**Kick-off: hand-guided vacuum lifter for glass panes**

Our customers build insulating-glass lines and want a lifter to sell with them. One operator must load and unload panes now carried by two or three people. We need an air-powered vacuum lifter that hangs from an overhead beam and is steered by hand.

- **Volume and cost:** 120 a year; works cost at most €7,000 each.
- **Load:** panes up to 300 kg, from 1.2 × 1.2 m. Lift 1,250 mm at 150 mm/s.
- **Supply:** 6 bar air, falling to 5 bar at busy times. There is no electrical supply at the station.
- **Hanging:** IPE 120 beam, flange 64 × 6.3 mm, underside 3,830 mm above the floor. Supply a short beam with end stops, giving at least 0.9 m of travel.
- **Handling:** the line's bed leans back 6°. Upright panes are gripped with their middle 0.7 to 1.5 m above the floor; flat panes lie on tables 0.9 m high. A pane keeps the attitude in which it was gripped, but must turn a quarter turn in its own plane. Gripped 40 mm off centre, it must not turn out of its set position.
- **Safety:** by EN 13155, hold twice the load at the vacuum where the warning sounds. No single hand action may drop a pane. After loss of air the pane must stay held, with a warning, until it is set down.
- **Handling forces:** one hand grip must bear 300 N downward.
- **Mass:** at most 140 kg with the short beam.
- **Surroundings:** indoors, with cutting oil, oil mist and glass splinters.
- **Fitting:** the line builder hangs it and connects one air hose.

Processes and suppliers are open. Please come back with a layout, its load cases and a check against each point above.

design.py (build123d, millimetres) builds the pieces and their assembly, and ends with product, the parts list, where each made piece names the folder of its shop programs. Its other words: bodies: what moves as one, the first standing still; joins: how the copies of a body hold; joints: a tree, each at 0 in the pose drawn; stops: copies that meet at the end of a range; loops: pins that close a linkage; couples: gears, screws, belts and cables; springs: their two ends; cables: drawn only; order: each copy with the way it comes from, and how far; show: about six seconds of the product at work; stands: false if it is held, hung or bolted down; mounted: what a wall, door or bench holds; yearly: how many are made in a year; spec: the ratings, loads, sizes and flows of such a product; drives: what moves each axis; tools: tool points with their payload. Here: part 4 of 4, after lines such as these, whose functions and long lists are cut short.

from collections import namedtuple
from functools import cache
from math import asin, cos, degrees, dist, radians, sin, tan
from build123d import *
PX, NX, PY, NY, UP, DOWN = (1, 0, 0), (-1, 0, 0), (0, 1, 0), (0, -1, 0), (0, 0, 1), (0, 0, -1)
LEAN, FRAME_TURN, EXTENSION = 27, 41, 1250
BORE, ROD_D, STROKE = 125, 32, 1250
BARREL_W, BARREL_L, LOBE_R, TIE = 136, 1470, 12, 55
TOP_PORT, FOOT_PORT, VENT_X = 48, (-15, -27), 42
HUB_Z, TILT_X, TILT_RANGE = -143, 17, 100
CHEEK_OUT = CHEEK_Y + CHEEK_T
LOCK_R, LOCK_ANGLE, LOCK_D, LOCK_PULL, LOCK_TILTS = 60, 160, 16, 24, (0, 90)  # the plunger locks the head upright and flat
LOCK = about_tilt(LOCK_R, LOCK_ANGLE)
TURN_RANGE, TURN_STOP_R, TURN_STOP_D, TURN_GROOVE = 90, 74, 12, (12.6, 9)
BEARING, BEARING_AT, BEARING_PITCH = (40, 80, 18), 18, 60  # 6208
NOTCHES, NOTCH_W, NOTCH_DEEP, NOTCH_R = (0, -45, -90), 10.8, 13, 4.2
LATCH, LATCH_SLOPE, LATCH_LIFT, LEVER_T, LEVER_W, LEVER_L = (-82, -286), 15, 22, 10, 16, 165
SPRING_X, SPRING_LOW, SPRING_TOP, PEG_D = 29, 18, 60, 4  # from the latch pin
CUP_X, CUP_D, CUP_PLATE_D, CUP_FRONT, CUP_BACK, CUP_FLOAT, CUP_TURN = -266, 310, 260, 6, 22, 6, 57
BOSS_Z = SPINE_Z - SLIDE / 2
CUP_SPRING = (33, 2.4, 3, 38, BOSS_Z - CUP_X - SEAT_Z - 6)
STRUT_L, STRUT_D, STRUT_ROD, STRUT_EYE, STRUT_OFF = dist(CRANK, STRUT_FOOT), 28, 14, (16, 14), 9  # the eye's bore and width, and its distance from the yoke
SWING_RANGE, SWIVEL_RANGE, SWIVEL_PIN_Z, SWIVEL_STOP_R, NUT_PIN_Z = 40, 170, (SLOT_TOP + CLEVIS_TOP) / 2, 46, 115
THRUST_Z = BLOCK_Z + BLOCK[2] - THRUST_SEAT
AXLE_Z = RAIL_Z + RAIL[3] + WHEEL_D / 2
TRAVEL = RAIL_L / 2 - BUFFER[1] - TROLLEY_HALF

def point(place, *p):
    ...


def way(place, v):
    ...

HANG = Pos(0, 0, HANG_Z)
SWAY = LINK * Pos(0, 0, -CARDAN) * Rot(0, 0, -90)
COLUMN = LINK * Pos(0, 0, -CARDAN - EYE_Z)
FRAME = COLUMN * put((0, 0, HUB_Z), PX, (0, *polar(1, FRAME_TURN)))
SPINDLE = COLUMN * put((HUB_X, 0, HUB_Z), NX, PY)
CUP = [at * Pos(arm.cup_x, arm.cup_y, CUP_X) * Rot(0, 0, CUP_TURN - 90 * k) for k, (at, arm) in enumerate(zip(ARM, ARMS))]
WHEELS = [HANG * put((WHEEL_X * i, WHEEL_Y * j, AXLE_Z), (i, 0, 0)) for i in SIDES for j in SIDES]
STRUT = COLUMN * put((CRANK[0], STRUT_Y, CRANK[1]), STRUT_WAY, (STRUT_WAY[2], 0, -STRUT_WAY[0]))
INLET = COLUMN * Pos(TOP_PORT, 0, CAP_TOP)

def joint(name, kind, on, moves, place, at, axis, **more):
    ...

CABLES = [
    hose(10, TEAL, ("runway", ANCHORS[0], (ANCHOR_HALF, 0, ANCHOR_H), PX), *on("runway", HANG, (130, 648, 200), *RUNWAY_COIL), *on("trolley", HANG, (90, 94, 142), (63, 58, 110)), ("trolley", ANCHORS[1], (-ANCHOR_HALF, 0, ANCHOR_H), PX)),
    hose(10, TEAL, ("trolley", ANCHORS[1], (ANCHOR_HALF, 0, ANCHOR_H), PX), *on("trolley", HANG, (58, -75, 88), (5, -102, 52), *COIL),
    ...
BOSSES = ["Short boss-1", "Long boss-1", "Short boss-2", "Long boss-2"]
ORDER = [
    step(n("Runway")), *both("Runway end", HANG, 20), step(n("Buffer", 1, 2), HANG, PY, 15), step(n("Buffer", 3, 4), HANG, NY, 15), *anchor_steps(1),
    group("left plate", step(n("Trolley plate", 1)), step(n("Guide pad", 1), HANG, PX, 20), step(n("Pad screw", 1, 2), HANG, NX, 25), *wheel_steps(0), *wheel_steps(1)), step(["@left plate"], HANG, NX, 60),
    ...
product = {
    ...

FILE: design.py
    "joints": [
        joint("travel", "slide", "runway", "trolley", HANG, (0, 0, AXLE_Z), PY, range=[-TRAVEL, TRAVEL]),
        *[joint(f"wheel {k + 1}", "hinge", "trolley", f"wheel {k + 1}", WHEELS[k], (0, 0, 9.5), UP) for k in range(4)],
        joint("swivel", "hinge", "trolley", "clevis", HANG, (0, 0, THRUST_Z), UP, range=[-SWIVEL_RANGE, SWIVEL_RANGE]),
        joint("swing", "hinge", "clevis", "link", HANG, (0, 0, 0), PY, range=[-SWING_RANGE - LEAN, SWING_RANGE - LEAN], holds_by="posed"),
        joint("sway", "hinge", "link", "rod", SWAY, (0, 0, 0), PY, range=[-SWING_RANGE, SWING_RANGE], holds_by="hand"),
        # Pushed on past the swivel's stop, the barrel slips round on the piston at about 25 N m, as on any round rod; the rod's pin and wedge washers take that torque
        joint("lift", "slide", "rod", "column", COLUMN, (0, 0, BARREL_L), UP, range=[EXTENSION - STROKE, EXTENSION]),
        joint("tilt lock", "slide", "column", "plunger", COLUMN, (LOCK[0], CHEEK_OUT, LOCK[1]), PY, range=[0, LOCK_PULL], holds_by=["Plunger body-1", "Plunger pin-1"]),
        # Set upright or flat by hand and empty. The gas spring balances the head's 84 N m within 14 N m, 35 N at a cup; under an upright pane of 300 kg the plunger bears 14 kN and can't be pulled, but under a light or a flat pane it can, until a bolt worked by the cups' vacuum blocks it
        joint("tilt", "hinge", "column", "yoke", COLUMN, (TILT_X, 0, HUB_Z), NY, range=[0, TILT_RANGE], after={"tilt lock": LOCK_PULL, "rotate": -NOTCHES[1]}, holds_by=["Plunger pin-1", "Yoke cheek-2"]),
        joint("strut", "hinge", "column", "strut rod", STRUT, (0, 0, STRUT_L), PY),
        joint("strut stroke", "slide", "strut rod", "strut tube", STRUT, (0, 0, STRUT_L / 2), UP, range=[STRUT_L - 228, STRUT_L - 168]),
        joint("latch", "hinge", "yoke", "latch", COLUMN, (LATCH[0], 0, LATCH[1]), NY, range=[0, LATCH_LIFT]),
        joint("rotate", "hinge", "yoke", "frame", SPINDLE, (0, 0, BEARING_AT), UP, range=[0, TURN_RANGE], after={"latch": LATCH_LIFT}, holds_by=["Latch lever-1", "Index disc-1"]),
        # A cup also turns on its stem as far as its hose lets it
        *[joint(f"float {k + 1}", "slide", "frame", f"cup {k + 1}", CUP[k], (0, 0, BOSS_Z - CUP_X), UP, range=[0, CUP_FLOAT]) for k in range(4)],
    ],
    "loops": [{"between": ["strut tube", "yoke"], "at": point(STRUT, 0, 0, 0), "axis": way(STRUT, PY)}],
    "stops": [{"joint": name, "at": at, "between": [a, b]} for name, at, a, b in (
        ("travel", -TRAVEL, "Trolley plate-1", "Buffer-1"), ("travel", TRAVEL, "Trolley plate-1", "Buffer-3"), ("swivel", -SWIVEL_RANGE, "Swivel pin-1", "Swivel stop-1"), ("swivel", SWIVEL_RANGE, "Swivel pin-1", "Swivel stop-1"),
        ("swing", -SWING_RANGE - LEAN, "Link tongue-1", "Swing stop-2"), ("swing", SWING_RANGE - LEAN, "Link tongue-1", "Swing stop-1"),
        ("sway", -SWING_RANGE, "Rod end-1", "Swing stop-4"), ("sway", SWING_RANGE, "Rod end-1", "Swing stop-3"),
        ("lift", EXTENSION, "Piston-1", "Cushion-1"), ("lift", EXTENSION - STROKE, "Stop tube-1", "Cushion-2"), ("tilt", 0, "Hub plate-1", "Top plate-1"), ("tilt", TILT_RANGE, "Yoke cheek-1", "Top plate-1"),
        ("latch", 0, "Latch lever-1", "Latch filler-1"), ("latch", LATCH_LIFT, "Latch lever-1", "Latch filler-1"), ("rotate", 0, "Turn stop-1", "Index disc-1"), ("rotate", TURN_RANGE, "Turn stop-1", "Index disc-1"),
        *[(f"float {k + 1}", 0, f"Stem washer-{k + 1}", BOSSES[k]) for k in range(4)], *[(f"float {k + 1}", CUP_FLOAT, f"Spring seat-{k + 1}", BOSSES[k]) for k in range(4)])],
    "couples": [{"follows": f"wheel {i}", "drive": "travel", "friction": True, "between": [f"Wheel-{i}", "Runway-1"]} for i in range(1, 5)],
    "springs": [{"copy": "Latch spring-1", "from": ["yoke", point(COLUMN, LATCH[0] + SPRING_X, 0, LATCH[1] + SPRING_TOP)], "to": ["latch", point(COLUMN, LATCH[0] + SPRING_X, 0, LATCH[1] + SPRING_LOW)]},
                *[{"copy": f"Cup spring-{k + 1}", "from": ["frame", point(CUP[k], 0, 0, BOSS_Z - CUP_X)], "to": [f"cup {k + 1}", point(CUP[k], 0, 0, BOSS_Z - CUP_X - CUP_SPRING[4])]} for k in range(4)]],
    "drives": [{"joint": "lift", "by": ["Piston-1", "Barrel-1"], "rated": 4800, "peak": 6880, "speed": 150, "brake": True}],  # 6 bar on the 125/32 annulus, rated at 70% of it; the brake is the blocking valve, which holds the load on the trapped air
    "tools": [{"on": "Centre plate-1", "at": point(FRAME, 0, 0, CUP_X), "payload_kg": 300}],
    "cables": CABLES,
    "order": ORDER,
    "show": [{"move": {"lift": EXTENSION - 700}, "seconds": 0.8}, {"move": {"swing": -LEAN, "lift": EXTENSION - 450}, "seconds": 0.8},
             {"move": {"lift": EXTENSION - 650, "travel": -300}, "seconds": 0.8}, {"move": {f"float {i}": CUP_FLOAT for i in range(1, 5)}, "seconds": 0.3},
             {"move": {"lift": EXTENSION - 100, "travel": 300, "swivel": 40, **{f"float {i}": 0 for i in range(1, 5)}}, "seconds": 1.3}, {"move": {"latch": LATCH_LIFT}, "seconds": 0.2}, {"move": {"rotate": TURN_RANGE}, "seconds": 0.9},
             {"move": {"rotate": -NOTCHES[1], "swivel": 0}, "seconds": 0.6}, {"move": {"latch": 0, "tilt lock": LOCK_PULL}, "seconds": 0.2}, {"move": {"tilt": LOCK_TILTS[1]}, "seconds": 1}, {"move": {"tilt lock": 0}, "seconds": 0.2},
             {"move": {"lift": EXTENSION - 600}, "seconds": 0.8}],
    "stands": False,
    "mounted": ["Runway-1"],
    "spec": {"grams": 115000,
             "work": [{"drive": "lift", "by": "fluid", "out": "lift", "travel": STROKE, "newtons": 3800, "rated": 6880}],
             "loads": [{"in": "Barrel-1", "bar": 6}, *[{"on": f"Cup plate-{k + 1}", "newtons": 740, "way": way(COLUMN, DOWN), "at": point(CUP[k], 0, 0, CUP_FRONT)} for k in range(4)]],  # a 300 kg pane
             "flows": [{"of": "air", "bar": 6, "in": point(INLET, 0, 0, -16), "out": point(COLUMN, TOP_PORT, 0, BARREL_L - 6), "bore": 8}],
             "mates": [["Top cap-1", "G1/2"], ["Foot cap-1", "G1/2"]]},
}
